**Background**

A marine research group with a small machine shop studies mooring chains. Divers inspect these chains slowly and can't stay long at one link. The group needs a ring-shaped underwater robot that closes round a chain, climbs it and inspects each link. It will build the robots itself, two a year, and must be able to repair them.

**Goals**

- Climb a hanging studless chain to ISO 20438, in air and in water. The bar is 100 mm, a link is 335 mm wide and the pitch is 400 mm. Each link lies square to the last, and links may hang slightly out of line.
- Grip bars worn down to 90 mm.
- Pass one link within 90 s, not counting the time for readings.
- Take a contact ultrasonic reading on both bars of every link, with a camera view beside it. Allow 3 kg for instruments, half on each side.
- Stay on the chain when power fails. In air, one grip must hold 1.5 times the robot's weight.
- Go round a chain whose ends are both fixed.
- Keep the tether from winding round the chain.

**Constraints**

- Sea water to 30 m depth, IP68.
- Power comes from the surface at 48 V and up to 1 kW, through 40 m of tether.
- With its parts in line, the robot must work inside a circle of 1.7 m round the chain. It may be 1.2 m high at its tallest.
- At most 75 kg in air with instruments, for handling by a small hoist.
- Close to neutral in sea water, with trim that can be changed at the tank.

## Design

**A surface that jumps 117 mm at every link**

Seen from one side, the chain is 335 mm wide at one link and 100 mm at the next. A crawler's wheels would have to spring in and out by (335 - 100)/2 = 117.5 mm every 400 mm, and still press hard enough to climb. I drop wheels and take two rings that grip in turn, like an inchworm. One ring always holds.

The pieces add up to about 66 kg, so with 3 kg of instruments the load in air is 69 x 9.81 = 677 N.

Three upright lifts would join the rings with fewer motors, but they can't shift a ring sideways to follow a link out of line, and side loads would bend them. Six slanted legs on universal and ball joints can shift it and tilt it. Level rings need legs of 450 to 752 mm for a 400 mm step, and mine run from 443 to 763 mm. At the low end a leg rises 255 mm in 450 mm, so the weight asks 677/(6 x 0.567) = 199 N of each. I rate them at 1 kN, to leave room for uneven sharing.

**Jaws for a link edge on and face on**

Each ring has two opposed jaws with three hollows. The middle one is a 60 degree vee with an R44 bottom, so bars over 88 mm touch both flanks. The two R66 side hollows wedge between the bars of a link that lies face on. The lower jaws stay at fixed angles and take the links alternately edge on and face on, so the robot never turns and its tether doesn't wind up.

The upper jaws carry the probes, which must touch both bars of every link. I therefore put them on carriages that make a quarter turn at one step and go back at the next. They always grip edge on, which also keeps their lever short.

Each jaw closes with 1,600 N. At an assumed friction of 0.3, a vee pair holds 0.3 x 2 x 1,600 x 2 = 1.92 kN. The lower pair face on holds 0.3 x 1.33 x 1,600 x 2 = 1.27 kN, or 1.9 times the weight. The weight also rolls the upper ring and eases its jaws. The controller therefore follows up to 1,800 N while the legs hand over the load, which I estimate leaves about twice the weight.

**Screws that hold, and one that needs a brake**

A jaw runs on a Tr8 x 1.5 screw, which locks itself. 1 kN takes about 0.72 N m and 1,800 N 1.3 N m, against 0.75 N m continuous and 1.5 N m peak from the motor. At 600 rpm it moves 15 mm/s. Two keys on a bronze piston keep the jaw from rolling.

A leg travels on every step, so it gets an efficient 8 x 2 ball screw: 1,000 x 0.002/(2 pi x 0.9) = 0.35 N m, against 0.45 N m at 600 rpm, or 20 mm/s. That screw runs back under load, so the motor has a brake. The motor lies beside the barrel and drives by belt, which keeps the closed leg short.

Both rods are hollow and plugged, so screw, nut and bearing stay dry. Two O-rings and a wiper seal each rod.

**The carriage wants to tip**

Each upper jaw carries 339 N at a radius of 142 mm, while its track lies beyond 393 mm. The clamping force also acts 51 mm above the rollers. Rollers alone would take all this on their edges. I let them float by 1 mm, until a hook bears under the rail and a pad on the gear arc, 27.5 mm apart. The pad sees (339 x 261 + 1,800 x 51)/27.5 = 6.6 kN and the hook 6.9 kN. The hook's 7 mm lip then bends at about 130 MPa, about half the yield of 6061-T6. The carriages run only with the jaws open.

A module 3 pinion of 20 teeth runs on arcs cut from a 290-tooth circle. The motor's 7.5 N m becomes 109 N m. With the robot on its side, a carriage and jaw of about 6 kg at 0.5 m need 30 N m. Two arcs, rather than a full track, let the ring part, and eye bolts at their ends are the last stops.

**Two a year, from plate and bar**

No part made in the shop is moulded or cast. Rings, splices and box plates are laser-cut aluminium plate, drilled afterwards. Barrels, cans and glands are turned, and jaws, saddles and boxes are milled. Aluminium is 6061-T6, with a zinc anode under each ring half. Many parts, such as boxes and barrels, are still bare in the model and must be anodised. The jaw rods are duplex steel 1.4462; the other rods, the rollers and the pinions are 316 steel.

**Power, boxes and loom**

Twelve motors make four boxes with one board of three bridges each. At 30 m the pressure is 0.3 MPa. A box's 6 mm floor over its 100 mm span sees 0.61 x 0.3 x (100/6)^2 = 51 MPa. Its 7 mm port wall, even as a cantilever, sees 3 x 0.3 x (81/7)^2 = 121 MPa, under half the yield.

The tether has 0.37 ohm. With the 48 V supply set to 50 V and all legs at their peak, 17 A leaves 43.7 V and draws 850 W. The loom follows the lower ring's inner edge, with service loops up to the carriages.

**Building it, and getting it round a chain**

I build and pressure-test the ten actuators first. Then come the lower ring with its jaws, boxes and legs, the upper ring, the track, and the carriages, which run on from the rail's end. Cables, lids and trim come last.

Hinges would open faster than bolted splices, but the loom and two legs cross the split and must be undone anyway. So the robot parts in two: unplug the loom, open one loom tie, unscrew the ball studs of legs 2 and 5, and lift off four splice plates.

**Check against the brief**

- Time for a link: met. The legs take 30 s and the jaws 30 s, so 60 s.
- Chain and wear: met by geometry, for bars over 88 mm. The margin is thin: face on, a 90 mm bar leaves the lower jaws about 4 mm of their 225 mm stroke. Tolerances have still to be set against that.
- Links out of line: missed beyond about 7 mm sideways or 1 degree. That is all the legs have left at the ends of a 400 mm step, where the jaws close. The group must say whether its chains hang straighter than that; if not, the legs need a longer stroke, and the robot grows taller. How much of each has still to be worked out. The model below doesn't have it, and the group's answer holds up its release.
- Readings: met by geometry under water. A clamped jaw presses its probe back 9 mm, with about 16 N. In air nothing wets the probe, so the bars need couplant, and a feed for it isn't in the model yet. A camera looks at the bar 28 mm beside each probe; its focus there is to be checked.
- Instruments: 1.5 kg a side is allowed for.
- Power failure: the jaws lock themselves and the legs have brakes; the rest hangs on the grip test below.
- Grip of 1.5 times the weight: to be tested with a pull test in air. Friction is assumed. On a 90 mm bar the face-on pair holds 0.3 x 1.15 x 1,600 x 2 = 1.1 kN, only 1.6 times, so the test needs a worn bar too. As a plain cantilever at face-on reach the lower jaw rod sees 339 x 285/684 = 141 MPa, and 212 MPa at 1.5 times, where 316 would yield at about 205. The jaw's own seat on the bar should relieve it, but I can't count on that: the jaw rods are duplex steel 1.4462, which yields at about 450 MPa and is slower to machine.
- Fixed chain ends and tether: met, as the robot parts in two and never turns.
- Depth and IP68: the walls are strong enough; tightness is to be tested.
- Supply: met, at 850 W with all legs at their peak and the carriages at rest.
- Size: met, at 1.5 m across and 1.04 m high.
- Mass: 69 kg with instruments by estimate, against 75 kg. With 8% to spare, it isn't shown until the robot is weighed.
- Neutral in water: by estimate only, to be tried in the tank; if the robot sinks, it needs more foam. With foam out to a radius of only 592 mm on the lower ring and 530 mm on the upper, the robot would displace about 57 litres and be up to about 9 kg too heavy with instruments. The foam therefore runs 29 mm further out below and 23 mm above, which adds 10.3 litres and 1.5 kg. The robot then displaces 67.3 x 1.025 = 69 kg of sea water, as much as it weighs with instruments. Up to 3 kg of coated lead, tied to the lower ring at the tank, stands in for instruments left off and sets the trim; the model doesn't include it.

Three more weak spots stay open. Two thirds of the foam sits on the lower ring, so off the chain the robot won't stay upright, and it must be closed round the chain in air. The group must say whether its chains allow that. The carriages must stay more than 84 degrees apart, or their jaws meet. No stop prevents it, so the controller must run both together and keep them opposite each other. And a leg's 8 mm guide rod is soft: at full stroke and 1 kN the leg rod winds up about 10 degrees, which costs 0.06 mm of travel. The 4.8 mm neck of its thread then sees up to 14 x 335/10.9 = 430 MPa, where 316 yields at about 205. Peak force at half stroke is as bad, so rod and thread must get thicker before release.

design.py (build123d, millimetres) builds the pieces and their assembly, and ends with product, the parts list, where each made piece names the folder of its shop programs. Its other words: bodies: what moves as one, the first standing still; joins: how the copies of a body hold; joints: a tree, each at 0 in the pose drawn; stops: copies that meet at the end of a range; loops: pins that close a linkage; couples: gears, screws, belts and cables; springs: their two ends; cables: drawn only; order: each copy with the way it comes from, and how far; show: about six seconds of the product at work; yearly: how many are made in a year; spec: the ratings, loads, sizes and flows of such a product; drives: what moves each axis; tools: tool points with their payload; tolerances: datums, sizes and fits that matter, by piece. Part 1 of 4:

FILE: design.py
"""Ring-shaped underwater robot that climbs and inspects mooring chains.

Six legs join two rings as a Stewart platform. Two jaws hang under the lower ring; two more ride round
the upper ring on geared carriages and carry the ultrasonic probes. The rings grip in turn, like an inchworm.

To go round a chain the robot parts in two: unplug the loom, open the loom tie beside the other split, unscrew
the ball studs of legs 2 and 5, and lift off the four splice plates with their dowels.
"""
import math

from build123d import *


UPPER_AT = (-125, -30, 465)  # middle of the track's top, from the middle of the lower ring's top
UPPER_TILT = -5
ORBIT_AT = (-162, 106)  # carriages round the upper ring
JAW_OUT = (1, 35, 12, 37)  # lower front, lower back, upper left, upper back
LAMP_SWING = (48, 159)

# ---------------------------------------------------------------- fasteners
PITCH = {2.5: 0.45, 3: 0.5, 4: 0.7, 5: 0.8, 6: 1, 8: 1.25, 10: 1.5, 12: 1.75, 16: 1.5}
CLEAR = {2.5: 2.9, 3: 3.4, 4: 4.5, 5: 5.5, 6: 6.6, 8: 9}
CAP_HEAD = {2.5: 4.5, 3: 5.5, 4: 7, 5: 8.5, 6: 10, 8: 13}
SINK = 2.24  # countersunk head over thread diameter, ISO 10642
CAP_SCREWS = {"Splice screw": (8, 20), "Motor screw, thread lock": (2.5, 8), "Case screw": (3, 40), "Lug screw": (4, 16), "Anode screw": (6, 25), "Yoke screw": (6, 25),
              "Saddle screw": (5, 50), "Holder screw, thread lock": (4, 30), "Hook screw": (6, 45), "Orbit screw, thread lock": (3, 10), "Cap screw": (3, 12), "Lamp screw": (6, 60),
              "Board screw": (3, 8), "Box screw": (5, 16), "Plate screw": (6, 16), "Clip screw": (5, 10)}
SUNK_SCREWS = {"Node screw": (6, 25), "Track screw": (6, 65), "Foam screw, thread lock": (6, 35), "Lid screw": (4, 16), "Carriage screw": (4, 16), "Can screw, thread lock": (3, 6)}
SET_SCREWS = {"Small set screw, thread lock": (3, 4), "Set screw, thread lock": (4, 5), "Camera screw": (4, 8)}
DOWELS = {"Track dowel": (5, 24), "Cross pin": (4, 20), "Yoke pin": (6, 60)}  # slotted spring pins
STOP_NUTS = {"Guide nut": (6, 10, 5.2, 7), "Roller nut": (10, 16, 8.4, 11.4)}  # thread, flats, height of the hexagon and in all
CORD, MAIN_CORD = 1.5, 2.5
O_RINGS = {"Spigot O-ring": (24.5, CORD), "Gland O-ring": (21.5, CORD), "Rod O-ring": (16, MAIN_CORD), "Second rod O-ring": (16, CORD), "Can O-ring": (43.5, CORD), "Head O-ring": (36, CORD),
           "Jaw spigot O-ring": (30.5, CORD), "Jaw tube O-ring": (28.5, CORD), "Jaw rod O-ring": (20, MAIN_CORD), "Second jaw rod O-ring": (20, CORD)}  # bore, cord
YOKE_TAP, HOLDER_TAP, ORBIT_FOOT_TAP, ORBIT_TAP = (15, 18), (10, 12.5), (9.5, 11.5), (7, 9)  # blind holes: tapped and drilled depth
LID_TAP, BOX_FOOT_TAP, BOSS_TAP, CAN_TAP = (9.5, 12), (11.5, 14), (7.5, 9.5), (5, 6.5)
PORT, TETHER_PORT = 10, 16  # threads of the cable penetrators and plugs
CABLE_D, TETHER_D = 6, 10

# ---------------------------------------------------------------- rings, each in two halves
RING_T, SPLIT_GAP = 12, 0.5
LOWER_IN, LOWER_OUT = 415, 490
UPPER_IN, UPPER_OUT = 395, 460
HALVES = (58, -122)  # middles of the upper ring's halves
JAW_EAR_R, JAW_EAR_W = 370, 70  # ears of the lower ring, which carry the inner saddles
FOAM_EAR_R, FOAM_EAR_W, FOAM_SCREW_R = 497, 30, 482
FOAM_SCREWS = (-70, -10, 50)  # from a half's middle
SPLICE_R, SPLICE_W, SPLICE_SPAN = 418, 38, 10.5
SPLICE_SCREWS, SPLICE_DOWEL, SPLICE_DOWEL_D, SPLICE_DOWEL_L = (3, 8.5), 5.75, 8, 20
SPLICE_SLIP = SPLICE_DOWEL_D + 0.05  # the dowels are tight in the plates, and slip out of the rings
LOWER_SPLICE_OUT = 34
LOOM_TIES, LOOM_HOLE_R, LOOM_HOLE, LOOM_TIE_W = (-127.5, -112.5, -25, 37.5, 52.5, 82.5, 172.5), 421, 5, 3.6
CONNECTOR_AT, CONNECTOR_R, CONNECTOR_D, CONNECTOR_L, CLIP_Y, CLIP_REACH = -9, 402, 28, 70, -20, 22  # where the loom parts
GRIP_AT, GRIP_R = -145, 472  # the tether's pull goes into the ring here
FEET, FOOT_R, FOOT_D, FOOT_H, FOOT_STUD = (15, 105, 195, 285), 425, 30, 10, 70
ANODE_D, ANODE_T, LOWER_ANODE, UPPER_ANODE = 40, 15, (452, 150), (438, 75)  # one under each ring half, by radius and angle

# ---------------------------------------------------------------- nodes, where two legs meet on a ring
NODES, UPPER_TWIST = (-46, 74, 194), -1
LOWER_NODE_R, UPPER_NODE_R = 446, 425
JOINT_SIDE, JOINT_H, JOINT_REACH = 38, 34, 21  # a joint's centre beside the node and over the ring; from the centre to its seat
STUD_RISE, STUD_INWARD = 45, 26
WEDGE_FRONT, WEDGE_BACK, WEDGE_W, WEDGE_H = -3, -33, 34, 28  # the joint's block, from the joint's centre
WEDGE_SCREWS, WEDGE_TAP, WEDGE_DRILL = [(-21, -11), (-21, 11)], 14.5, 17.5
STUD_TAP, STUD_DRILL = 12.5, 16

# ---------------------------------------------------------------- track
MODULE, GEAR_TEETH, PINION_TEETH, ARC_TEETH = 3, 290, 20, 115
GEAR_T, GEAR_IN, GEAR_PLAY, PINION_PLAY = 12, 408, 0.1, 0.15
RAIL_R, RAIL_IN, RAIL_OUT, RAIL_T, RAIL_VEE, RAIL_SPAN = 418, 393, 430.5, 15, 6, 77  # circle of its screws, then its two edges
TRACK_SCREWS = range(-63, 64, 18)
TRACK_DOWELS, TRACK_DOWEL_D = (-54, 54), 5
EYES = (-75, 75)
SPACER_D, SPACER_BORE, SPACER_H = 16, 8.5, 30
RAIL_Z = -GEAR_T - RAIL_T
UPPER_TOP = RAIL_Z - SPACER_H
UPPER_UNDER = UPPER_TOP - RING_T

# ---------------------------------------------------------------- actuators: stations along z, shared by legs and jaws
TUBE_THREAD, SPIGOT_L, GROOVE_W = 26, 12, 2.2  # M26 x 1 spigot with its O-ring
BEARING_D, BEARING_BORE, BEARING_Z, BEARING_W, LOCK_NUT_ROOM = 24, 6, 46, 15, 18
BARREL_Z = BEARING_Z + BEARING_W
MOUTH_Z = BARREL_Z + SPIGOT_L
BARREL_BORE, SCREW_D, SHAFT_D, FLAT_DEEP = 22, 8, 4, 0.5
NUT_Z, NUT_D, NUT_L, NOSE_D, NOSE_L = 63.5, 17.5, 16.5, 14, 14
RING_LIP, GUIDE_RING_L, LOCK_NUT_T = 2, 17.5, 3.5
ROD_Z = NUT_Z + NUT_L + RING_LIP
ROD_D, ROD_BORE, ROD_THREAD, ROD_TAP, ROD_DRILL, NOSE_TAP, NOSE_DRILL = 16, 9, 12, 15, 20, 13.5, 16
ROD_PLUG_L = 5  # bonded in near the rod's end, it keeps screw, nut and bearing dry
GLAND_THREAD, GLAND_D, GLAND_FLATS, GLAND_HEAD, WIPER_L, WIPER_W = 23, 30, 27, 9, 3, 3
GLAND_L = SPIGOT_L + GLAND_HEAD
TOMMY_HOLE, TOMMY_AT = 3, 4  # for a tommy bar in a guide rod
MOTOR_D, GEARBOX_L, MOTOR_BOSS, MOTOR_PCD, MOTOR_WALL, HEAD_ROOM = 22, 26, 10, 17, 5, 5
SOCKET_SIZE, MOTOR_PLUG_OUT = (14, 5, 4), 6  # in each encoder's back
CAN_BORE = 23

LEG_STROKE, LEG_LEAD, LEG_BARREL_D, BALL_REACH = 320, 2, 27, 14
LEG_GLAND_Z = ROD_Z + LEG_STROKE + 1
LEG_ROD_L = LEG_STROKE + GLAND_L + 2
LUG_T, TIE_T, LEG_GUIDE_D, LEG_GUIDE_AT, LEG_GUIDE_L, LEG_GUIDE_THREAD = 10, 4, 8, 25, LEG_STROKE + 34, 6
LUG_EAR, LUG_EAR_W, LUG_SLIT, LUG_SCREW, LUG_BACK = 25, 17, 3, -20.5, 5
LEG_BARREL_L = LEG_GLAND_Z + SPIGOT_L - BARREL_Z
LEG_CLOSED = ROD_Z + LEG_ROD_L + TIE_T + BALL_REACH
BELT_C, BELT_PITCH, BELT_W, PULLEY_TEETH, PULLEY_Z, PULLEY_L = 30, 3, 9, 18, 25.5, 16
BLOCK_W, BLOCK_R, BLOCK_Z, BLOCK_SCREW = 32, 4, 42, 12.5
BLOCK_SCREWS = [(x, y) for x in (-BLOCK_SCREW, BELT_C + BLOCK_SCREW) for y in (-BLOCK_SCREW, BLOCK_SCREW)]
CASE_FLOOR, CASE_ROOM, CASE_GROOVE, CASE_GROOVE_W, CASE_GROOVE_DEEP = 25, 23, 27.4, 2.1, 1.15
CASE_TAP, CASE_DRILL = 10, 12.5
STUB_D, STUB_Z, STUB_PIN_D, STUB_PIN_Z = 9.98, 12, 4, 16.5
LEG_MOTOR_Z = BLOCK_Z + MOTOR_WALL
LEG_MOTOR_L, BRAKE_L, ENCODER_L = 58, 16, 9
LEG_CAN_D, LEG_CAN_DEEP, LEG_CAN_L = 28, 110, 118

JAW_STROKE, JAW_LEAD, JAW_TUBE_D, JAW_BORE, JAW_THREAD = 225, 1.5, 36, 25, 32
SUPPORT_BORE, SUPPORT_D, SUPPORT_T = 20, 28, 2  # ring to DIN 988, between the barrel's nose and the bearing
JAW_BARREL_Z = BARREL_Z + SUPPORT_T
JAW_MOUTH_Z = JAW_BARREL_Z + SPIGOT_L
JAW_ROD_D, JAW_ROD_BORE, ROD_FLATS, ROD_FLATS_L, ROD_IN_JAW, JAW_PLUG_SEAT, JAW_PLUG_DEEP = 20, 12, 17, 12, 10, 12.5, 27
SLIDE_KEY_W, SLIDE_KEY_L, SLIDE_KEY_SEAT, KEYWAY_W, KEYWAY_TOP = 4, 25, 10, 4.1, 14.1  # two keys in the piston keep the jaw from rolling
FLATS_PLAY, FLATS_OVER = 0.1, 0.5  # in the piston's socket and beyond it: the rod seats on its end alone
JAW_GLAND_THREAD, JAW_GLAND_FLATS, JAW_GLAND_PILOT = 30, 32, 11
JAW_GLAND_Z = ROD_Z + ROD_FLATS_L + JAW_STROKE + 1
JAW_BARREL_L = JAW_GLAND_Z + JAW_GLAND_PILOT + SPIGOT_L - JAW_BARREL_Z
JAW_MOTOR_Z, JAW_MOTOR_D, JAW_MOTOR_L, JAW_SHAFT_D, COUPLING_ROOM = 20, 28, 30, 5, 14
JAW_CAN_Z, JAW_CAN_L, CAN_SCREW_AT, CAN_SEAL_AT, CAN_STEP = 40, 110, 6, 16.5, 11  # the can's mouth; the rest count from there
CAN_PILOT, CAN_LAND, JAW_CAN_BORE, JAW_CAN_DEEP, JAW_WAY_D, JAW_CAN_WAY = 32, 31, 29, 86, 22, 106
JAW_PORT_Z, JAW_PORT_FLAT, JAW_FLAT_Z = 98, 15.5, 89
JAW_UNIT_R = 672  # radius at which a jaw actuator's stations begin; the upper ones are as long as the lower
JAW_AXIS = 22  # over the face that the saddles stand on
SADDLES_R, SADDLE_T, SADDLE_W, SADDLE_TOP, SADDLE_SCREW, SADDLE_SLIT = (383, 455), 20, 58, 21, 23.5, 5
GUIDE_D, GUIDE_AT, GUIDE_L, GUIDE_THREAD, BUSH_D, TOWER_W = 10, 27, JAW_STROKE + 82, 8, 12, 20
YOKE_T, YOKE_W, YOKE_H = 12, 64, 40
YOKE_SCREWS = [(x, y) for x in (-22, 22) for y in (-12, 12)]
YOKE_Z = JAW_GLAND_Z + JAW_GLAND_PILOT + GLAND_L + 1
JAW_ROD_L = YOKE_Z + YOKE_T + ROD_IN_JAW - ROD_Z
UPPER_TUBE_TIES, LOWER_TUBE_TIES = (16, 92), (-5, 50, 125)

# ---------------------------------------------------------------- jaws, for studless chain of 100 mm bar
CHAIN_BAR, CHAIN_W, CHAIN_PITCH = 100, 335, 400  # ISO 20438
JAW_DEEP, JAW_T, JAW_BACK, JAW_RIM = 80, 45, 70, 16
MID_HOLLOW_R, MID_HOLLOW_DEEP = 44, 38
VEE_ANGLE = 60  # between the flanks of the middle hollow
SIDE_HOLLOW_R, SIDE_HOLLOW_DEEP, SIDE_HOLLOW_Y = 66, 42, 128
JAW_POCKET_DEEP, JAW_POCKET_RIM, JAW_POCKET_FROM, JAW_POCKET_R = 25, 7, 32, 6
HOLDER_T, HOLDER_H, HOLDER_Y, HOLDER_SCREW = 12, 21, (-20, 43), 13
PROBE_Z, PROBE_STEM, PROBE_TRAVEL, PROBE_BALL_X, CAMERA_Y, CAMERA_D = -33.5, 8, 20, 51, 28, 14
PROBE_BORE = PROBE_STEM + 0.1
SPRING_WIRE, SPRING_D, SPRING_COILS, SPRING_FREE, SPRING_FITTED = 1.1, 13, 6, 36, 32

# ---------------------------------------------------------------- carriages: x outward, y along the track
PAD_T, PAD_GAP, PAD_IN, PAD_OUT, PAD_SPAN = 1.5, 0.3, 425, 436, 5.2
PLATE_Z, PLATE_T, PLATE_R = PAD_GAP + PAD_T, 8, 10
PLATE_TOP = PLATE_Z + PLATE_T
PLATE_OUTLINE = [(360, -53), (462, -57), (491, 25), (491, 80), (440, 119), (353, 98), (372, 12), (372, -12)]
ROLLERS_R, ROLLERS_AT = (RAIL_IN - 16.5, RAIL_OUT + 16.5), (-6, 13.5)
ROLLER_VEE_R, ROLLER_D, ROLLER_T, ROLLER_BORE, PIN_D = 14.95, 39.9, 12, 14, 11.92
PIN_STUD, PIN_HOLE, PIN_KEY, PIN_KEY_DEEP = 10, 10.1, 5, 6
PINS = {"Roller pin": (20, 0), "Eccentric pin": (16, 0.5)}  # shoulder and throw: the outer pins are turned to set the rollers to the rail
# The robot's weight tips the carriage: its rollers float, until a hook bears under the rail and a pad on the gear arc. The other way they bear on their washers.
# The pads' gap is set by shims over the hook, or a skim off its top; none is drawn
ROLLER_FLOAT = 1
HOOK_IN, HOOK_WALL, HOOK_OUT, HOOK_LIP, HOOK_AT, HOOK_SPAN = 374, RAIL_IN - 1.5, 409, 7, 3.2, 5.7
HOOK_SCREW_R, HOOK_SCREWS, HOOK_PAD_IN = 384, (-4.65, -1.55, 1.55, 4.65), 397.5
HOOK_LIP_Z = RAIL_Z - PAD_GAP - PAD_T
HOOK_Z = HOOK_LIP_Z - HOOK_LIP
VEE_Z = RAIL_Z + RAIL_T / 2
ORBIT_R, ORBIT_ANGLE = MODULE * (GEAR_TEETH + PINION_TEETH) / 2, 7
ORBIT_RANGE = (-63, 57)  # from the middle of the rail
ORBIT_D, ORBIT_PILOT, ORBIT_FOOT, ORBIT_SEAT, ORBIT_CAN_L, ORBIT_HEAD_H, ORBIT_LID_T = 50, 30, 16, 26, 104, 18, 6
ORBIT_CORNERS, ORBIT_PILOT_L, ORBIT_SEAL_D, ORBIT_SEAL_W, ORBIT_SHOULDER_T = 66, 7.5, 22, 7, 1.5
ORBIT_BEARING_D, ORBIT_BEARING_W, ORBIT_BEARINGS_Z = 26, 8, (2, 15.5)  # two of 6000 take the overhung pinion; their outer rings float, as the gearbox locates the shaft
SHAFT_SPACER_D, SHAFT_SPACER_BORE = 14.5, 10.2  # between their inner rings
BEARING_SPACER_BORE, BEARING_SPACER_PLAY = 16, 0.2  # between their outer rings; the shaft spacer centres it on its way into the base
ORBIT_SHAFT_STEP, DRAW_THREAD, DRAW_TAP = 12, 3, (9, 12)  # the shaft's shoulder, and its centre thread after DIN 332-2
ORBIT_THREAD, ORBIT_BORE, ORBIT_SPIGOT_L = 45, 44, 10
ORBIT_FOOT_PCD, ORBIT_MOTOR_PCD, ORBIT_LID_PCD, ORBIT_FLAT = 40, 38, 44, 23.5
ORBIT_HEAD_BORE, ORBIT_GROOVE = 34, 37.6
ORBIT_SHAFT, KEY_W, KEY_TOP = 10, 3, 6.4  # keyway to DIN 6885
PINION_Z, PINION_HUB_D, PINION_HUB_L, PINION_W = -20, 24, 8, 11.5
LAMP_AT, LAMP_POST_D, LAMP_POST_H, LAMP_L, LAMP_W, LAMP_T = (415, 72), 20, 48, 275, 28, 8
PULSER_Y, PULSER_SCREWS = 43, (386, 410)

# ---------------------------------------------------------------- boxes: x across, y up, z outward
BOXES = (-79, 17, 107, 197)
BOX_R, BOX_L, BOX_H, BOX_DEEP, BOX_FLOOR, BOX_EDGE = 510, 220, 114, 87, 6, 3
BOX_ROOM_L, BOX_ROOM_H, BOX_ROOM_R = 208, 100, 18
BOX_GROOVE_AT, BOX_GROOVE_W, BOX_GROOVE_DEEP, BOX_CORD = 3, 2.7, 1.55, 2
LID_T, LID_SCREWS = 8, [(x, y) for x in (-104, 104) for y in (-51, 51)]
BOX_PORTS = [(x, z) for z in (28, 52) for x in range(-50, 51, 25)]
BOX_PLUGS = [(x, z) for x in (-76, 76) for z in (40, 62)]
LARGE_PORT = BOX_PORTS[8]
SMALL_PORTS = [port for port in BOX_PORTS + BOX_PLUGS if port != LARGE_PORT]
BOX_FEET = [(x, z) for x in (-105, 105) for z in (16, 60)]
BOX_PLATE_T, BOX_PLATE_SCREW_R, BOX_PLATE_SCREW_AT, PRONG_W = 6, 476, 11.5, 30
BOARD_L, BOARD_W, BOARD_T, BOSS_D, BOSS_H = 150, 84, 1.6, 7, 6
MOTOR_PLUGS, PLUG_H = [(x, 27) for x in (-46, 0, 46)], 11
SUPPLY_PLUG, BUS_PLUG, PAYLOAD_PLUG, SENSOR_PLUG = (56, -30), (-56, -30), (0, -30), (-26, -33)
LINK_AT, LINK_SIZE, LINK_SUPPLY_AT, LINK_SUPPLY_SIZE = (-58, -18), (70, 45, 12), (72, -18), (46, 32, 15)
STRIP_AT, STRIP_POLES, STRIP_PITCH, STRIP_W, STRIP_H, STRIP_WIRE_Z = (15, -18), 6, 10, 19, 15.5, 3.9
BOARD_SCREWS = [(x, y) for x in (-70, 70) for y in (-37, 37)]

ARC_IN, ARC_OUT, ARC_T, ARC_SPAN, ARC_AT = 442, 545, 25, 147, -10
BLOCK_IN, BLOCK_OUT, BLOCK_T, BLOCK_SPAN = 462, 553, 30, 28
UPPER_STACKS = [(-72, 3), (-12, 3), (-132, 1)]  # angle, layers
UPPER_STACKS += [(48, 2), (108, 2)]
TAPE_T, TAPE_SPAN = 0.4, 6
TAPES = {0: (-91, 34, 69, 87, 156, 174), 1: (-142, -124), 3: (-80, -63, -22, -2)}  # layers under the arc: angles
TAPE_PIECES = {0: "Short tape", 1: "Middle tape", 3: "Long tape"}
FOAM_IN, FOAM_OUT, FOAM_T = LOWER_OUT, 621, 40
LONG_SPAN, SHORT_SPAN, STUB_SPAN = 29, 22, 7
STAGGER = (0, -0.8, 0.4)  # of a stack's layers, from the top
LONG_STACKS, SHORT_STACKS, STUB_STACK = (-109.5, -18, 158.5), (-136, 51, 74, 131.5), -61
DRAWN_IN = {-18: 38}  # this stack's top layer lies on the ring
TIES = (-109.5, -141, -131, -61, 51, 81.5, 131.5, 158.5)
TIE_W, TIE_BAND = 4.8, 1.2
FLOOR = 2 * FOAM_T + TIE_BAND  # under the top of the lower ring

UP = (Align.CENTER, Align.CENTER, Align.MIN)
DOWN = (Align.CENTER, Align.CENTER, Align.MAX)


def polar(r, angle):
    return r * math.cos(math.radians(angle)), r * math.sin(math.radians(angle))


def circle_of(pcd, count=4, start=45, at=(0, 0)):
    return [(at[0] + x, at[1] + y) for x, y in (polar(pcd / 2, start + 360 * k / count) for k in range(count))]


def tap_drill(d):
    return {2.5: 2.05, 8: 6.8, 12: 10.2}.get(d, d - PITCH[d])


def lathe_section(outer, inner=()):
    """Half section of a turned piece, from its outside and its bore as (diameter, z) with z rising."""
    inner = list(inner) or [(0, outer[0][1]), (0, outer[-1][1])]
    if inner[0][1] > outer[0][1]:
        inner.insert(0, (0, outer[0][1]))
    if inner[-1][1] < outer[-1][1]:
        inner.append((0, outer[-1][1]))
    with BuildSketch(Plane.XZ) as half:
        Polygon(*[(d / 2, z) for d, z in [*outer, *inner[::-1]]], align=None)
    return half.sketch


def sector(r0, r1, a0, a1):
    with BuildSketch() as part:
        with BuildLine():
            ThreePointArc(polar(r1, a0), polar(r1, (a0 + a1) / 2), polar(r1, a1))
            Line(polar(r1, a1), polar(r0, a1))
            ThreePointArc(polar(r0, a1), polar(r0, (a0 + a1) / 2), polar(r0, a0))
            Line(polar(r0, a0), polar(r1, a0))
        make_face()
    return part.sketch


def blind_hole(d, tapped, drilled):
    """A tapped blind hole from z = 0 downward, with the drill's point."""
    core = tap_drill(d)
    with BuildPart() as hole:
        revolve(lathe_section([(core, -drilled), (core, -tapped), (d, -tapped), (d, 0)], [(0, -drilled - 0.3 * core), (0, 0)]), Axis.Z)
    return hole.part


def broken(d, z0, z1, edge=0.5):
    """A plain diameter with both edges broken."""
    return [(d - 2 * edge, z0), (d, z0 + edge), (d, z1 - edge), (d - 2 * edge, z1)]


def cored(profile, thread, pitch=1):
    """A bore as it is before its thread is cut."""
    return [(d - pitch * (d == thread), z) for d, z in profile]


def flipped(points, z):
    return [(d, z - h) for d, h in points[::-1]]


def raised(points, z):
    return [(d, z + h) for d, h in points]


# ================================================================ rings and track
def splice_holes(angles, out=0):
    """Holes of a ring half, which lies over the x axis, for the splices at both its ends."""
    return [(side * (x + out), y) for side in (1, -1) for x, y in (polar(SPLICE_R, a) for a in angles)]


def beside_node(side):
    """A joint's block on a node, with x toward its leg."""
    return Pos(0, side * JOINT_SIDE) * Rot(0, 0, side * (90 + STUD_INWARD))


def node_holes(r, angles):
    return [tuple((Rot(0, 0, a % 180) * Pos(r, 0) * beside_node(side) * Pos(*p)).position)[:2] for a in angles for side in (-1, 1) for p in WEDGE_SCREWS]


LOWER_NODE_HOLES = node_holes(LOWER_NODE_R, NODES)
LOWER_BOX_HOLES = [polar(BOX_PLATE_SCREW_R, a + side * BOX_PLATE_SCREW_AT) for a in sorted({a % 180 for a in BOXES}) for side in (-1, 1)]
LOWER_TAPPED_M6 = LOWER_BOX_HOLES + [polar(*LOWER_ANODE)]
LOWER_TAPPED_M5 = [(side * SADDLE_SCREW, r) for r in SADDLES_R for side in (-1, 1)] + [tuple((Rot(0, 0, CONNECTOR_AT % 180) * Pos(CONNECTOR_R + CLIP_REACH, CLIP_Y)).position)[:2]]
LOWER_TAPPED_M8 = splice_holes(SPLICE_SCREWS, LOWER_SPLICE_OUT) + [polar(FOOT_R, a) for a in FEET if a < 180]
GRIP_HOLE = polar(GRIP_R, GRIP_AT % 180)
LOWER_LOOM_HOLES = [polar(LOOM_HOLE_R, a) for a in sorted({a % 180 for a in LOOM_TIES})]
UPPER_NODE_HOLES = node_holes(UPPER_NODE_R, [a + 60 + UPPER_TWIST - HALVES[0] + 90 for a in NODES])
UPPER_TAPPED_M6 = [polar(RAIL_R, 90 + a) for a in TRACK_SCREWS] + [polar(FOAM_SCREW_R, 90 + a) for a in FOAM_SCREWS] + [polar(*UPPER_ANODE)]
UPPER_TAPPED_M8 = [polar(RAIL_R, 90 + a) for a in EYES] + splice_holes(SPLICE_SCREWS)


def lower_ring_outline():
    with BuildSketch() as half:
        Circle(LOWER_OUT)
        Circle(LOWER_IN, mode=Mode.SUBTRACT)
        with Locations((0, JAW_EAR_R)):
            Rectangle(JAW_EAR_W, LOWER_IN + 10 - JAW_EAR_R, align=(Align.CENTER, Align.MIN))
        fillet([v for v in half.vertices() if abs(abs(v.X) - JAW_EAR_W / 2) < 0.01], 8)
        with Locations((0, SPLIT_GAP)):
            Rectangle(3 * LOWER_OUT, 2 * LOWER_OUT, align=(Align.CENTER, Align.MIN), mode=Mode.INTERSECT)
    return half.sketch


def make_lower_ring_half():
    with BuildPart() as half:
        extrude(lower_ring_outline(), RING_T, dir=(0, 0, 1))
        with Locations(*LOWER_TAPPED_M6):
            Hole(6 / 2)
        with Locations(*LOWER_TAPPED_M5):
            Hole(5 / 2)
        with Locations(*LOWER_LOOM_HOLES):
            Hole(LOOM_HOLE / 2)
        with Locations(*LOWER_TAPPED_M8):
            Hole(8 / 2)
        with Locations(GRIP_HOLE):
            Hole(TETHER_PORT / 2)
        with Locations(*splice_holes([SPLICE_DOWEL], LOWER_SPLICE_OUT)):
            Hole(SPLICE_SLIP / 2)
        with Locations(*[Pos(*p) * Rot(180, 0, 0) for p in LOWER_NODE_HOLES]):  # both halves take a node in any of three places
            CounterSinkHole(CLEAR[6] / 2, SINK * 3, counter_sink_angle=90)
    return half.part


def upper_ring_outline():
    with BuildSketch() as half:
        Circle(UPPER_OUT)
        with Locations(*[Rot(0, 0, 90 + a) * Pos(FOAM_EAR_R, 0) for a in FOAM_SCREWS]):
            RectangleRounded(70, FOAM_EAR_W, 8, align=(Align.MAX, Align.CENTER))
        Circle(UPPER_IN, mode=Mode.SUBTRACT)
        with Locations((0, SPLIT_GAP)):
            Rectangle(3 * UPPER_OUT, 2 * UPPER_OUT, align=(Align.CENTER, Align.MIN), mode=Mode.INTERSECT)
    return half.sketch


def make_upper_ring_half():
    with BuildPart() as half:
        extrude(upper_ring_outline(), RING_T, dir=(0, 0, 1))
        with Locations(*UPPER_TAPPED_M6):
            Hole(6 / 2)
        with Locations(*UPPER_TAPPED_M8):
            Hole(8 / 2)
        with Locations(*splice_holes([SPLICE_DOWEL])):
            Hole(SPLICE_SLIP / 2)
        with Locations(*[(*p, RING_T) for p in UPPER_NODE_HOLES]):
            CounterSinkHole(CLEAR[6] / 2, SINK * 3, counter_sink_angle=90)
    return half.part


SPLICE_SCREW_HOLES = [polar(SPLICE_R, side * a) for side in (-1, 1) for a in SPLICE_SCREWS]
SPLICE_DOWEL_HOLES = [polar(SPLICE_R, side * SPLICE_DOWEL) for side in (-1, 1)]


def splice_outline():
    with BuildSketch() as plate:
        add(sector(SPLICE_R - SPLICE_W / 2, SPLICE_R + SPLICE_W / 2, -SPLICE_SPAN, SPLICE_SPAN))
        fillet(plate.vertices(), 4)
    return plate.sketch


def make_splice_plate():
    with BuildPart() as plate:
        extrude(splice_outline(), RING_T, dir=(0, 0, 1))
        with Locations(*SPLICE_SCREW_HOLES):
            Hole(CLEAR[8] / 2)
        with Locations(*SPLICE_DOWEL_HOLES):
            Hole(SPLICE_DOWEL_D / 2)
    return plate.part


JOINT_CENTRE = Pos(0, 0, JOINT_H) * Rot(0, 90 - STUD_RISE, 0)  # z runs from the block along the joint's stud
STUD_SEAT = JOINT_CENTRE * Pos(0, 0, -JOINT_REACH)


def wedge_outline():
    """Its heel is cut back, to clear the other block of the node."""
    with BuildSketch() as outline:
        Polygon((WEDGE_FRONT, 0), (WEDGE_FRONT, WEDGE_W / 2), (WEDGE_BACK + 6.5, WEDGE_W / 2), (WEDGE_BACK, 4), (WEDGE_BACK, 0), align=None)
        mirror(about=Plane.XZ)
    return outline.sketch


def make_joint_block():
    with BuildPart() as block:
        extrude(wedge_outline(), WEDGE_H, dir=(0, 0, 1))
        split(bisect_by=Plane(STUD_SEAT), keep=Keep.BOTTOM)
        with Locations(STUD_SEAT):
            add(blind_hole(10, STUD_TAP, STUD_DRILL), mode=Mode.SUBTRACT)
        with Locations(*[Pos(*p) * Rot(180, 0, 0) for p in WEDGE_SCREWS]):
            add(blind_hole(6, WEDGE_TAP, WEDGE_DRILL), mode=Mode.SUBTRACT)
    return block.part


TRACK_SCREW_HOLES = [polar(RAIL_R, a) for a in TRACK_SCREWS]
TRACK_DOWEL_HOLES = [polar(RAIL_R, a) for a in TRACK_DOWELS]
EYE_HOLES = [polar(RAIL_R, a) for a in EYES]


def make_rail():
    with BuildPart() as rail:
        with BuildSketch(Plane.XZ.rotated((0, 0, -RAIL_SPAN))) as vee:
            with Locations((RAIL_IN, 0)):
                Rectangle(RAIL_OUT - RAIL_IN, RAIL_T, align=Align.MIN)
            chamfer(vee.vertices(), RAIL_VEE)
        revolve(axis=Axis.Z, revolution_arc=2 * RAIL_SPAN)
        with Locations(*TRACK_SCREW_HOLES):
            Hole(CLEAR[6] / 2)
        with Locations(*EYE_HOLES):
            Hole(SPACER_BORE / 2)
        with Locations(*TRACK_DOWEL_HOLES):
            Hole(TRACK_DOWEL_D / 2)
    return rail.part


def flank(teeth, play, r):
    """Half the angle that an involute tooth of 20 degrees takes up at radius r."""
    pitch_r = MODULE * teeth / 2
    base_r = pitch_r * math.cos(math.radians(20))
    involute = lambda a: math.tan(a) - a
    return math.degrees((math.pi * MODULE / 2 - play) / 2 / pitch_r + involute(math.radians(20)) - involute(math.acos(min(base_r / r, 1))))


GEAR_ROOT, GEAR_TIP = MODULE * (GEAR_TEETH / 2 - 1.25), MODULE * (GEAR_TEETH / 2 + 1)
GEAR_SPAN = 180 * ARC_TEETH / GEAR_TEETH


def make_gear_arc():
    root, tip = flank(GEAR_TEETH, GEAR_PLAY, GEAR_ROOT), flank(GEAR_TEETH, GEAR_PLAY, GEAR_TIP)
    middles = [360 * (k - ARC_TEETH // 2) / GEAR_TEETH for k in range(ARC_TEETH)]
    teeth = [polar(r, a + off) for a in middles for r, off in ((GEAR_ROOT, -root), (GEAR_TIP, -tip), (GEAR_TIP, tip), (GEAR_ROOT, root))]
    with BuildPart() as gear:
        with BuildSketch():
            with BuildLine():
                Polyline(polar(GEAR_IN, -GEAR_SPAN), polar(GEAR_ROOT, -GEAR_SPAN), *teeth, polar(GEAR_ROOT, GEAR_SPAN), polar(GEAR_IN, GEAR_SPAN))
                ThreePointArc(polar(GEAR_IN, GEAR_SPAN), (GEAR_IN, 0), polar(GEAR_IN, -GEAR_SPAN))
            make_face()
        extrude(amount=GEAR_T)
        with Locations(*[(*p, GEAR_T) for p in TRACK_SCREW_HOLES]):
            CounterSinkHole(CLEAR[6] / 2, SINK * 3, counter_sink_angle=90)
        with Locations(*TRACK_DOWEL_HOLES):
            Hole(TRACK_DOWEL_D / 2)
    return gear.part


SPACER = broken(SPACER_D, 0, SPACER_H), [(SPACER_BORE, 0), (SPACER_BORE, SPACER_H)]


def make_track_spacer():
    with BuildPart() as spacer:
        revolve(lathe_section(*SPACER), Axis.Z)
    return spacer.part


# ================================================================ tubes of the actuators
SPIGOT_THREAD_END, SOCKET_LAND, SOCKET_TAP, SOCKET_DEEP = 7.5, 4.5, 11.5, 14
SPIGOT_SEAL_Z = SPIGOT_THREAD_END + GROOVE_W / 2
LAND_OVER, GROOVE_UNDER, LAND_PLAY = 1, 2.3, 0.1  # a land's diameter over its thread's, the groove's under the land's, the bore's over the land's
SOCKET_BORE = TUBE_THREAD + LAND_OVER + LAND_PLAY


def spigot(thread):
    """From its tip: the O-ring lies behind the thread, on a wider land, and so never passes a crest."""
    land, end = thread + LAND_OVER, SPIGOT_THREAD_END
    return [(thread - 1.4, 0), (thread - 1.4, 2), (thread, 2.7), (thread, end), (land - GROOVE_UNDER, end), (land - GROOVE_UNDER, end + GROOVE_W), (land, end + GROOVE_W)]


def socket(deep, thread=TUBE_THREAD):
    """The bore that takes a spigot, from its floor up to its mouth at z = 0."""
    bore = thread + LAND_OVER + LAND_PLAY
    return [(thread - 1, -deep), (thread - 1, -SOCKET_TAP), (thread, -SOCKET_TAP), (thread, -SOCKET_LAND), (bore, -SOCKET_LAND), (bore, -0.5), (bore + 1, 0)]


def groove(d, floor, z, width=GROOVE_W):
    return [(d, z - width / 2), (floor, z - width / 2), (floor, z + width / 2), (d, z + width / 2)]


def tube_outside(d, length, thread=TUBE_THREAD, shoulder=SPIGOT_L):
    land = thread + LAND_OVER
    return spigot(thread) + [(land, shoulder), (d, shoulder)] * (d > land) + [(d, length - 0.5), (d - 1, length)]


LEG_BARREL = tube_outside(LEG_BARREL_D, LEG_BARREL_L), raised(socket(LEG_BARREL_L, GLAND_THREAD), LEG_BARREL_L)
JAW_BARREL = (
    tube_outside(JAW_TUBE_D, JAW_BARREL_L, JAW_THREAD, SPIGOT_L + 0.3),  # its nose seats on the bearing's support ring
    [(JAW_BORE, 0), (JAW_BORE, JAW_BARREL_L - SOCKET_DEEP)] + raised(socket(SOCKET_DEEP, JAW_GLAND_THREAD), JAW_BARREL_L),
)


def make_leg_barrel():
    with BuildPart() as barrel:
        revolve(lathe_section(*LEG_BARREL), Axis.Z)
    return barrel.part


def make_jaw_barrel():
    with BuildPart() as barrel:
        revolve(lathe_section(*JAW_BARREL), Axis.Z)
        Box(2 * KEYWAY_TOP, KEYWAY_W, JAW_BARREL_L, align=UP, mode=Mode.SUBTRACT)
    return barrel.part


def rod_outside(d, length):
    """Its end is tapered, to enter the seals."""
    return [(d, 0), (d, length - 2), (d - 1.2, length)]


def rod_nose(bore):
    return [(NOSE_D, 0), (NOSE_D, NOSE_TAP), (NOSE_D - 1, NOSE_TAP), (NOSE_D - 1, NOSE_DRILL), (bore, NOSE_DRILL)]


LEG_PLUG_SEAT, YOKE_PIN_D, YOKE_PIN_Z = tap_drill(ROD_THREAD), DOWELS["Yoke pin"][0], JAW_ROD_L - ROD_IN_JAW - YOKE_T / 2
LEG_ROD = (
    rod_outside(ROD_D, LEG_ROD_L),
    rod_nose(ROD_BORE) + flipped([(ROD_THREAD, 0), (ROD_THREAD, ROD_TAP), (LEG_PLUG_SEAT, ROD_TAP), (LEG_PLUG_SEAT, ROD_DRILL), (ROD_BORE, ROD_DRILL)], LEG_ROD_L),
)
JAW_ROD = rod_outside(JAW_ROD_D, JAW_ROD_L), rod_nose(JAW_ROD_BORE) + flipped([(JAW_PLUG_SEAT, 0), (JAW_PLUG_SEAT, JAW_PLUG_DEEP), (JAW_ROD_BORE, JAW_PLUG_DEEP)], JAW_ROD_L)


def make_leg_rod():
    with BuildPart() as rod:
        revolve(lathe_section(*LEG_ROD), Axis.Z)
    return rod.part


def make_jaw_rod():
    with BuildPart() as rod:
        revolve(lathe_section(*JAW_ROD), Axis.Z)
        with PolarLocations(ROD_FLATS / 2, 2):
            Box(JAW_ROD_D, JAW_ROD_D, ROD_FLATS_L + FLATS_OVER, align=(Align.MIN, Align.CENTER, Align.MIN), mode=Mode.SUBTRACT)
        with Locations(Pos(0, 0, YOKE_PIN_Z) * Rot(0, 90, 0)):
            Hole(YOKE_PIN_D / 2)
    return rod.part


def rod_plug(seat):
    return [(seat - 0.5, 0), (seat - 0.1, 0.2), (seat - 0.1, ROD_PLUG_L)]


def make_leg_rod_plug():
    with BuildPart() as plug:
        revolve(lathe_section(rod_plug(LEG_PLUG_SEAT)), Axis.Z)
    return plug.part


def make_jaw_rod_plug():
    with BuildPart() as plug:
        revolve(lathe_section(rod_plug(JAW_PLUG_SEAT)), Axis.Z)
    return plug.part


GLAND_PLAY, SECOND_SEAL_Z, SECOND_GROOVE, MAIN_SEAL_Z, MAIN_GROOVE, MAIN_GROOVE_W = 0.15, 4, 2.4, 14.3, 4.2, 3.3  # bore and grooves over the rod's diameter


def gland_bore(rod, pilot=0):
    """From the dry side: two O-rings, then the wiper's seat. The spigot's tip lies at z = 0."""
    bore, seat = rod + GLAND_PLAY, rod + 2 * WIPER_W
    seals = groove(bore, rod + SECOND_GROOVE, SECOND_SEAL_Z) + groove(bore, rod + MAIN_GROOVE, MAIN_SEAL_Z, MAIN_GROOVE_W)
    return [(bore + 1, -pilot), (bore, 0.5 - pilot), *seals, (bore, GLAND_L - WIPER_L), (seat, GLAND_L - WIPER_L), (seat, GLAND_L - 0.3), (seat + 0.6, GLAND_L)]


LEG_GLAND = tube_outside(GLAND_D, GLAND_L, GLAND_THREAD), gland_bore(ROD_D)
JAW_GLAND = (
    broken(JAW_BORE - 0.1, -JAW_GLAND_PILOT, 0)[:2] + [(JAW_BORE - 0.1, 0)] + tube_outside(JAW_TUBE_D, GLAND_L, JAW_GLAND_THREAD),
    gland_bore(JAW_ROD_D, JAW_GLAND_PILOT),
)


def gland(section, flats):
    with BuildPart() as part:
        revolve(lathe_section(*section), Axis.Z)
        with Locations((0, 0, SPIGOT_L)), PolarLocations(flats / 2, 2):  # for a spanner
            Box(flats, flats, GLAND_HEAD, align=(Align.MIN, Align.CENTER, Align.MIN), mode=Mode.SUBTRACT)
    return part.part


def make_leg_gland():
    return gland(LEG_GLAND, GLAND_FLATS)


def make_jaw_gland():
    return gland(JAW_GLAND, JAW_GLAND_FLATS)


OVER_NUT = [(NUT_D + 0.1, 0), (NUT_D + 0.1, GUIDE_RING_L - RING_LIP), (NOSE_D + 0.2, GUIDE_RING_L - RING_LIP)]
GUIDE_RING = broken(BARREL_BORE - 0.15, 0, GUIDE_RING_L, 0.4), OVER_NUT + [(NOSE_D + 0.2, GUIDE_RING_L)]
PISTON_L = GUIDE_RING_L + ROD_FLATS_L
PISTON = broken(JAW_BORE - 0.15, 0, PISTON_L, 0.4), OVER_NUT + [(NOSE_D + 0.2, PISTON_L)]


def make_guide_ring():
    with BuildPart() as ring:
        revolve(lathe_section(*GUIDE_RING), Axis.Z)
    return ring.part


def piston_socket():
    """Takes the flatted end of the jaw's rod."""
    with BuildSketch() as hole:
        Circle(JAW_ROD_D / 2 + 0.2)
        Rectangle(ROD_FLATS + FLATS_PLAY, 2 * JAW_ROD_D, mode=Mode.INTERSECT)
        fillet([v for v in hole.vertices() if abs(v.Y) > 1], 2.2)
    return hole.sketch


def make_key(width, length):
    with BuildPart() as key:
        with BuildSketch(Plane.YZ):
            SlotOverall(length, width, rotation=90)
        extrude(amount=width)
    return key.part


def make_jaw_piston():
    seat = make_key(SLIDE_KEY_W, SLIDE_KEY_L)
    with BuildPart() as piston:
        revolve(lathe_section(*PISTON), Axis.Z)
        with BuildSketch(Plane.XY.offset(PISTON_L)):
            add(piston_socket())
        extrude(amount=-ROD_FLATS_L, mode=Mode.SUBTRACT)
        with Locations((0, 0, PISTON_L / 2)), PolarLocations(SLIDE_KEY_SEAT, 2):
            add(seat, mode=Mode.SUBTRACT)
    return piston.part


LEG_CAN = tube_outside(LEG_CAN_D, LEG_CAN_L), [(CAN_BORE, 0), (CAN_BORE, LEG_CAN_DEEP), (PORT, LEG_CAN_DEEP), (PORT, LEG_CAN_L)]
CAN_SEAT = JAW_CAN_Z - JAW_MOTOR_Z + 1
JAW_CAN = (  # its mouth is wider than the O-ring, which so clears the screw holes
    broken(JAW_TUBE_D, 0, JAW_CAN_L, 0.3),
    [(CAN_PILOT + 0.7, 0), (CAN_PILOT + LAND_PLAY, 0.3), (CAN_PILOT + LAND_PLAY, CAN_STEP + 0.5), (CAN_LAND + LAND_PLAY, CAN_STEP + 2), (CAN_LAND + LAND_PLAY, CAN_SEAT),
     (JAW_CAN_BORE, CAN_SEAT), (JAW_CAN_BORE, JAW_CAN_DEEP), (JAW_WAY_D, JAW_CAN_DEEP), (JAW_WAY_D, JAW_CAN_WAY), (0, JAW_CAN_WAY)],
)


def round_tube(r, z, angles):
    """Places on a tube's skin, with z outward."""
    return [Rot(0, 0, a) * Pos(r, 0, z) * Rot(0, 90, 0) for a in angles]


CAN_SCREWS = (45, 135, 225, 315)
JAW_PORTS = round_tube(JAW_PORT_FLAT, JAW_PORT_Z, (90, 0))  # for the cable, and for the pressure test


def make_leg_can():
    with BuildPart() as can:
        revolve(lathe_section(*LEG_CAN), Axis.Z)
    return can.part


def make_jaw_can():
    """It slides over the plugged motor without turning."""
    with BuildPart() as can:
        revolve(lathe_section(*JAW_CAN), Axis.Z)
        with Locations((0, 0, JAW_FLAT_Z)), PolarLocations(JAW_PORT_FLAT, 2, angular_range=180):  # seats of penetrator and plug
            Box(10, JAW_TUBE_D, JAW_CAN_L, align=(Align.MIN, Align.CENTER, Align.MIN), mode=Mode.SUBTRACT)
        with Locations(*JAW_PORTS):
            Hole(PORT / 2, 8)
        with Locations(*round_tube(JAW_TUBE_D / 2, CAN_SCREW_AT, CAN_SCREWS)):
            CounterSinkHole(CLEAR[3] / 2, SINK * 1.5, 4, counter_sink_angle=90)
    return can.part


BULKHEAD = (
    [(CAN_LAND - 1, JAW_MOTOR_Z), (CAN_LAND, JAW_MOTOR_Z + 0.5), *groove(CAN_LAND, CAN_LAND - GROOVE_UNDER, JAW_CAN_Z - CAN_SEAL_AT), (CAN_LAND, JAW_CAN_Z - CAN_STEP - 0.5),
     (CAN_PILOT, JAW_CAN_Z - CAN_STEP), (CAN_PILOT, JAW_CAN_Z), *broken(JAW_TUBE_D, JAW_CAN_Z, JAW_MOUTH_Z, 0.3)],
    [(MOTOR_BOSS, JAW_MOTOR_Z), (MOTOR_BOSS, JAW_MOTOR_Z + MOTOR_WALL), (COUPLING_ROOM, JAW_MOTOR_Z + MOTOR_WALL), (COUPLING_ROOM, BEARING_Z - 1), (LOCK_NUT_ROOM, BEARING_Z - 1),
     (LOCK_NUT_ROOM, BEARING_Z), (BEARING_D, BEARING_Z), (BEARING_D, BARREL_Z - 0.5), (SUPPORT_D + 0.2, BARREL_Z - 0.5), (SUPPORT_D + 0.2, JAW_BARREL_Z - 1)]
    + raised(socket(SPIGOT_L + 1, JAW_THREAD), JAW_MOUTH_Z),
)
MOTOR_HOLES = [(0, -MOTOR_PCD / 2), (0, MOTOR_PCD / 2)]


def make_bulkhead():
    with BuildPart() as bulkhead:
        revolve(lathe_section(*BULKHEAD), Axis.Z)
        with Locations(*[(*p, BEARING_Z) for p in MOTOR_HOLES]):
            Cylinder(HEAD_ROOM / 2, BEARING_Z - JAW_MOTOR_Z - MOTOR_WALL, align=DOWN, mode=Mode.SUBTRACT)
            Cylinder(CLEAR[2.5] / 2, BEARING_Z - JAW_MOTOR_Z, align=DOWN, mode=Mode.SUBTRACT)
        with Locations(*round_tube(CAN_PILOT / 2, JAW_CAN_Z - CAN_SCREW_AT, CAN_SCREWS)):
            add(blind_hole(3, *CAN_TAP), mode=Mode.SUBTRACT)
    return bulkhead.part


def guide_rod(d, length, thread, reach):
    root = round(thread - 1.25 * PITCH[thread], 1)
    return [(d - 1, -length), (d, 0.5 - length), (d, 0), (root, 0), (root, GUIDE_RELIEF), (thread, GUIDE_RELIEF), (thread, reach - 0.5), (thread - 1, reach)]

GUIDE_RELIEF, LEG_GUIDE_REACH, JAW_GUIDE_REACH = 1.5, TIE_T + 9, YOKE_T - 0.5
LEG_GUIDE = guide_rod(LEG_GUIDE_D, LEG_GUIDE_L, LEG_GUIDE_THREAD, LEG_GUIDE_REACH)
JAW_GUIDE = guide_rod(GUIDE_D, GUIDE_L, GUIDE_THREAD, JAW_GUIDE_REACH)


def make_leg_guide_rod():
    with BuildPart() as rod:
        revolve(lathe_section(LEG_GUIDE), Axis.Z)
        with Locations(Pos(0, 0, TOMMY_AT - LEG_GUIDE_L) * Rot(90, 0, 0)):
            Cylinder(TOMMY_HOLE / 2, 2 * LEG_GUIDE_D, mode=Mode.SUBTRACT)
    return rod.part


def make_jaw_guide_rod():
    with BuildPart() as rod:
        revolve(lathe_section(JAW_GUIDE), Axis.Z)
        with Locations(Pos(0, 0, TOMMY_AT - GUIDE_L) * Rot(90, 0, 0)):
            Cylinder(TOMMY_HOLE / 2, 2 * GUIDE_D, mode=Mode.SUBTRACT)
    return rod.part


# ================================================================ legs
def block_outline():
    with BuildSketch() as outline:
        with Locations((BELT_C / 2, 0)):
            RectangleRounded(BELT_C + BLOCK_W, BLOCK_W, BLOCK_R)
    return outline.sketch


def round_belt(width):
    """A slot of that width round both pulleys."""
    with BuildSketch() as slot:
        with Locations((BELT_C / 2, 0)):
            SlotCenterToCenter(BELT_C, width)
    return slot.sketch


def make_belt_case():
    with BuildPart() as case:
        with BuildSketch(Plane.XY.offset(JOINT_REACH)):
            add(block_outline())
        extrude(amount=BLOCK_Z - JOINT_REACH)
        with BuildSketch(Plane.XY.offset(BLOCK_Z)):
            add(round_belt(CASE_ROOM))
        extrude(amount=CASE_FLOOR - BLOCK_Z, mode=Mode.SUBTRACT)
        with BuildSketch(Plane.XY.offset(BLOCK_Z)):  # O-ring groove
            add(round_belt(CASE_GROOVE + CASE_GROOVE_W))
            add(round_belt(CASE_GROOVE - CASE_GROOVE_W), mode=Mode.SUBTRACT)
        extrude(amount=-CASE_GROOVE_DEEP, mode=Mode.SUBTRACT)
        with Locations(*[(*p, BLOCK_Z) for p in BLOCK_SCREWS]):
            add(blind_hole(3, CASE_TAP, CASE_DRILL), mode=Mode.SUBTRACT)
        revolve(lathe_section([(STUB_D - 1, STUB_Z), (STUB_D, STUB_Z + 0.5), (STUB_D, JOINT_REACH)]), Axis.Z)  # stub for the universal joint
        with Locations(Pos(0, 0, STUB_PIN_Z) * Rot(90, 0, 0)):
            Cylinder(STUB_PIN_D / 2, 2 * STUB_D, mode=Mode.SUBTRACT)
    return case.part


HEAD_DEEP = 2.6


def make_bearing_block():
    seat = [(LOCK_NUT_ROOM, BLOCK_Z), (LOCK_NUT_ROOM, BEARING_Z), (BEARING_D, BEARING_Z), (BEARING_D, MOUTH_Z - SOCKET_DEEP)] + raised(socket(SOCKET_DEEP), MOUTH_Z)
    well = [(MOTOR_BOSS, BLOCK_Z), (MOTOR_BOSS, LEG_MOTOR_Z)] + raised(socket(MOUTH_Z - LEG_MOTOR_Z), MOUTH_Z)
    with BuildPart() as block:
        with BuildSketch(Plane.XY.offset(BLOCK_Z)):
            add(block_outline())
        extrude(amount=MOUTH_Z - BLOCK_Z)
        revolve(lathe_section(seat), Axis.Z, mode=Mode.SUBTRACT)
        revolve(Pos(BELT_C, 0) * lathe_section(well), Axis((BELT_C, 0, 0), (0, 0, 1)), mode=Mode.SUBTRACT)
        with Locations(*[Pos(BELT_C + x, y, BLOCK_Z) * Rot(180, 0, 0) for x, y in MOTOR_HOLES]):
            CounterBoreHole(CLEAR[2.5] / 2, HEAD_ROOM / 2, HEAD_DEEP, MOTOR_WALL)
        with Locations(*BLOCK_SCREWS):
            Hole(CLEAR[3] / 2, 2 * MOUTH_Z)
    return block.part


def lug_outline(big, small, apart=LEG_GUIDE_AT):
    """Two circles, on the actuator's axis and beside it, and the tangents between them."""
    turn = math.degrees(math.acos((big - small) / 2 / apart))
    (x0, y0), (x1, y1) = polar(big / 2, turn), polar(small / 2, turn)
    with BuildSketch() as outline:
        with BuildLine():
            ThreePointArc((x0, y0), (-big / 2, 0), (x0, -y0))
            Line((x0, -y0), (apart + x1, -y1))
            ThreePointArc((apart + x1, -y1), (apart + small / 2, 0), (apart + x1, y1))
            Line((apart + x1, y1), (x0, y0))
        make_face()
    return outline.sketch


LUG_ENDS, LUG_HOLE, TIE_ENDS, TIE_HOLES = (33, 15), LEG_GUIDE_D + 0.5, (22, 14), (ROD_THREAD + 0.1, LEG_GUIDE_THREAD + 0.1)


def collar_outline():
    with BuildSketch() as outline:
        add(lug_outline(*LUG_ENDS))
        Rectangle(LUG_EAR, LUG_EAR_W, align=(Align.MAX, Align.CENTER))
        fillet([v for v in outline.vertices() if -LUG_EAR + 1 < v.X < -1 and abs(v.Y) > 1], 3.5)
    return outline.sketch


def make_guide_lug():
    """A slit collar on the barrel: through the guide rod it takes the screw's torque."""
    with BuildPart() as lug:
        extrude(collar_outline(), LUG_T, dir=(0, 0, 1))
        Hole(LEG_BARREL_D / 2)
        with Locations((LEG_GUIDE_AT, 0)):
            Hole(LUG_HOLE / 2)
        Box(LUG_EAR, LUG_SLIT, LUG_T, align=(Align.MAX, Align.CENTER, Align.MIN), mode=Mode.SUBTRACT)
        with Locations(Pos(LUG_SCREW, 0, LUG_T / 2) * Rot(-90, 0, 0)):
            Cylinder(CLEAR[4] / 2, LUG_EAR_W, align=UP, mode=Mode.SUBTRACT)
            Cylinder(4 / 2, LUG_EAR_W, align=DOWN, mode=Mode.SUBTRACT)
    return lug.part


def make_tie_plate():
    with BuildPart() as plate:
        extrude(lug_outline(*TIE_ENDS), TIE_T, dir=(0, 0, 1))
        Hole(TIE_HOLES[0] / 2)
        with Locations((LEG_GUIDE_AT, 0)):
            Hole(TIE_HOLES[1] / 2)
    return plate.part


# ================================================================ jaws
def tower_outline(width, low, high):
    """A block about the actuator's axis, with a tower that holds the guide rod."""
    with BuildSketch() as outline:
        with Locations((0, low)):
            Rectangle(width, high - low, align=(Align.CENTER, Align.MIN))
            Rectangle(TOWER_W, GUIDE_AT + TOWER_W / 2 - low, align=(Align.CENTER, Align.MIN))
        fillet([v for v in outline.vertices() if abs(v.X) < TOWER_W and v.Y < GUIDE_AT], 4.5)
        fillet(outline.vertices().group_by(Axis.Y)[-1], 6)
    return outline.sketch


def tail_saddle_outline():
    with BuildSketch() as outline:
        with Locations((0, -JAW_AXIS)):
            Rectangle(SADDLE_W, JAW_AXIS + SADDLE_TOP, align=(Align.CENTER, Align.MIN))
    return outline.sketch


def tube_clamp(outline):
    with BuildPart() as clamp:
        extrude(outline, SADDLE_T, dir=(0, 0, 1))
        Hole(JAW_TUBE_D / 2)
        Box(SADDLE_W, SADDLE_SLIT, SADDLE_T, align=(Align.MIN, Align.CENTER, Align.MIN), mode=Mode.SUBTRACT)  # one screw draws this slit shut
        with Locations(*[Pos(side * SADDLE_SCREW, 0, SADDLE_T / 2) * Rot(90, 0, 0) for side in (-1, 1)]):
            Hole(CLEAR[5] / 2)
    return clamp.part


def make_tail_saddle():
    return tube_clamp(tail_saddle_outline())


def make_saddle():
    with BuildPart() as saddle:
        add(tube_clamp(tower_outline(SADDLE_W, -JAW_AXIS, SADDLE_TOP)))
        with Locations((0, GUIDE_AT)):
            Hole(BUSH_D / 2)
        with Locations(Pos(0, GUIDE_AT, SADDLE_T / 2) * Rot(-90, 0, 0)):  # a set screw keeps the bush from walking out
            Cylinder(3 / 2, TOWER_W, align=UP, mode=Mode.SUBTRACT)
    return saddle.part


ROD_SEAT = JAW_ROD_D + 0.04


def make_yoke():
    with BuildPart() as yoke:
        extrude(tower_outline(YOKE_W, -YOKE_H / 2, YOKE_H / 2), YOKE_T, dir=(0, 0, 1))
        Hole(ROD_SEAT / 2)
        with Locations(*YOKE_SCREWS):
            Hole(CLEAR[6] / 2)
        with Locations((0, GUIDE_AT)):
            Hole(GUIDE_THREAD / 2)
        with Locations(Pos(0, 0, YOKE_T / 2) * Rot(0, 90, 0)):
            Hole(YOKE_PIN_D / 2)
    return yoke.part


VEE_SINE = math.sin(math.radians(VEE_ANGLE / 2))
VEE_APEX = JAW_DEEP - MID_HOLLOW_DEEP - MID_HOLLOW_R * (1 / VEE_SINE - 1)
SIDE_HOLLOW_X = JAW_DEEP - SIDE_HOLLOW_DEEP + SIDE_HOLLOW_R


def middle_hollow(rim=0):
    """A vee with a round bottom, tighter than the chain's bar, which so touches both its flanks."""
    with BuildSketch() as hollow:
        with Locations((VEE_APEX - rim / VEE_SINE, 0)):
            Polygon((0, 0), *[polar(2 * JAW_DEEP, side * VEE_ANGLE / 2) for side in (-1, 1)], align=None)
        fillet(hollow.vertices().sort_by(Axis.X)[0], MID_HOLLOW_R + rim)
    return hollow.sketch


def jaw_outline():
    """From the back, at x = 0, toward the chain: the middle hollow takes a link that lies edge on, the side hollows wedge between the bars of one that lies face on."""
    centre = Vector(SIDE_HOLLOW_X, SIDE_HOLLOW_Y)
    rim, corner = SIDE_HOLLOW_R + JAW_RIM, Vector(0, JAW_BACK)
    away = corner - centre
    touch = centre + Vector(*polar(rim, math.degrees(math.atan2(away.Y, away.X) - math.acos(rim / away.length))))
    with BuildSketch() as outline:
        Polygon((0, 0), (JAW_DEEP, 0), (JAW_DEEP, SIDE_HOLLOW_Y), (touch.X, touch.Y), (0, JAW_BACK), align=None)
        with Locations(centre):
            Circle(rim)
            Circle(SIDE_HOLLOW_R, mode=Mode.SUBTRACT)
        add(middle_hollow(), mode=Mode.SUBTRACT)
        Rectangle(JAW_DEEP, 4 * SIDE_HOLLOW_Y, align=(Align.MIN, Align.MIN), mode=Mode.INTERSECT)
        mirror(about=Plane.XZ)
        fillet([v for v in outline.vertices() if v.X > JAW_DEEP - 0.01], 3)
    return outline.sketch


def jaw_pockets():
    with BuildSketch() as pockets:
        Polygon((JAW_POCKET_RIM, JAW_POCKET_FROM), (JAW_DEEP, JAW_POCKET_FROM), (JAW_DEEP, SIDE_HOLLOW_Y), (20, SIDE_HOLLOW_Y), (JAW_POCKET_RIM, JAW_BACK), align=None)
        add(middle_hollow(JAW_POCKET_RIM), mode=Mode.SUBTRACT)
        with Locations((SIDE_HOLLOW_X, SIDE_HOLLOW_Y)):
            Circle(SIDE_HOLLOW_R + JAW_POCKET_RIM, mode=Mode.SUBTRACT)
        offset(amount=-JAW_POCKET_R)
        offset(amount=JAW_POCKET_R)
        mirror(about=Plane.XZ)
    return pockets.sketch


def make_jaw():
    back = Plane(origin=(0, 0, 0), x_dir=(0, 1, 0), z_dir=(-1, 0, 0))
    with BuildPart() as jaw:
        extrude(jaw_outline(), JAW_T / 2, both=True)
        with BuildSketch(Plane.XY.offset(JAW_T / 2)):
            add(jaw_pockets())
        extrude(amount=-JAW_POCKET_DEEP, mode=Mode.SUBTRACT)
        with Locations(back):
            Hole(ROD_SEAT / 2, ROD_IN_JAW + 0.5)
            with Locations(*YOKE_SCREWS):
                add(blind_hole(6, *YOKE_TAP), mode=Mode.SUBTRACT)
        with Locations(*[Pos(HOLDER_T / 2, side * HOLDER_SCREW, -JAW_T / 2) * Rot(180, 0, 0) for side in (-1, 1)]):
            add(blind_hole(4, *HOLDER_TAP), mode=Mode.SUBTRACT)
    return jaw.part
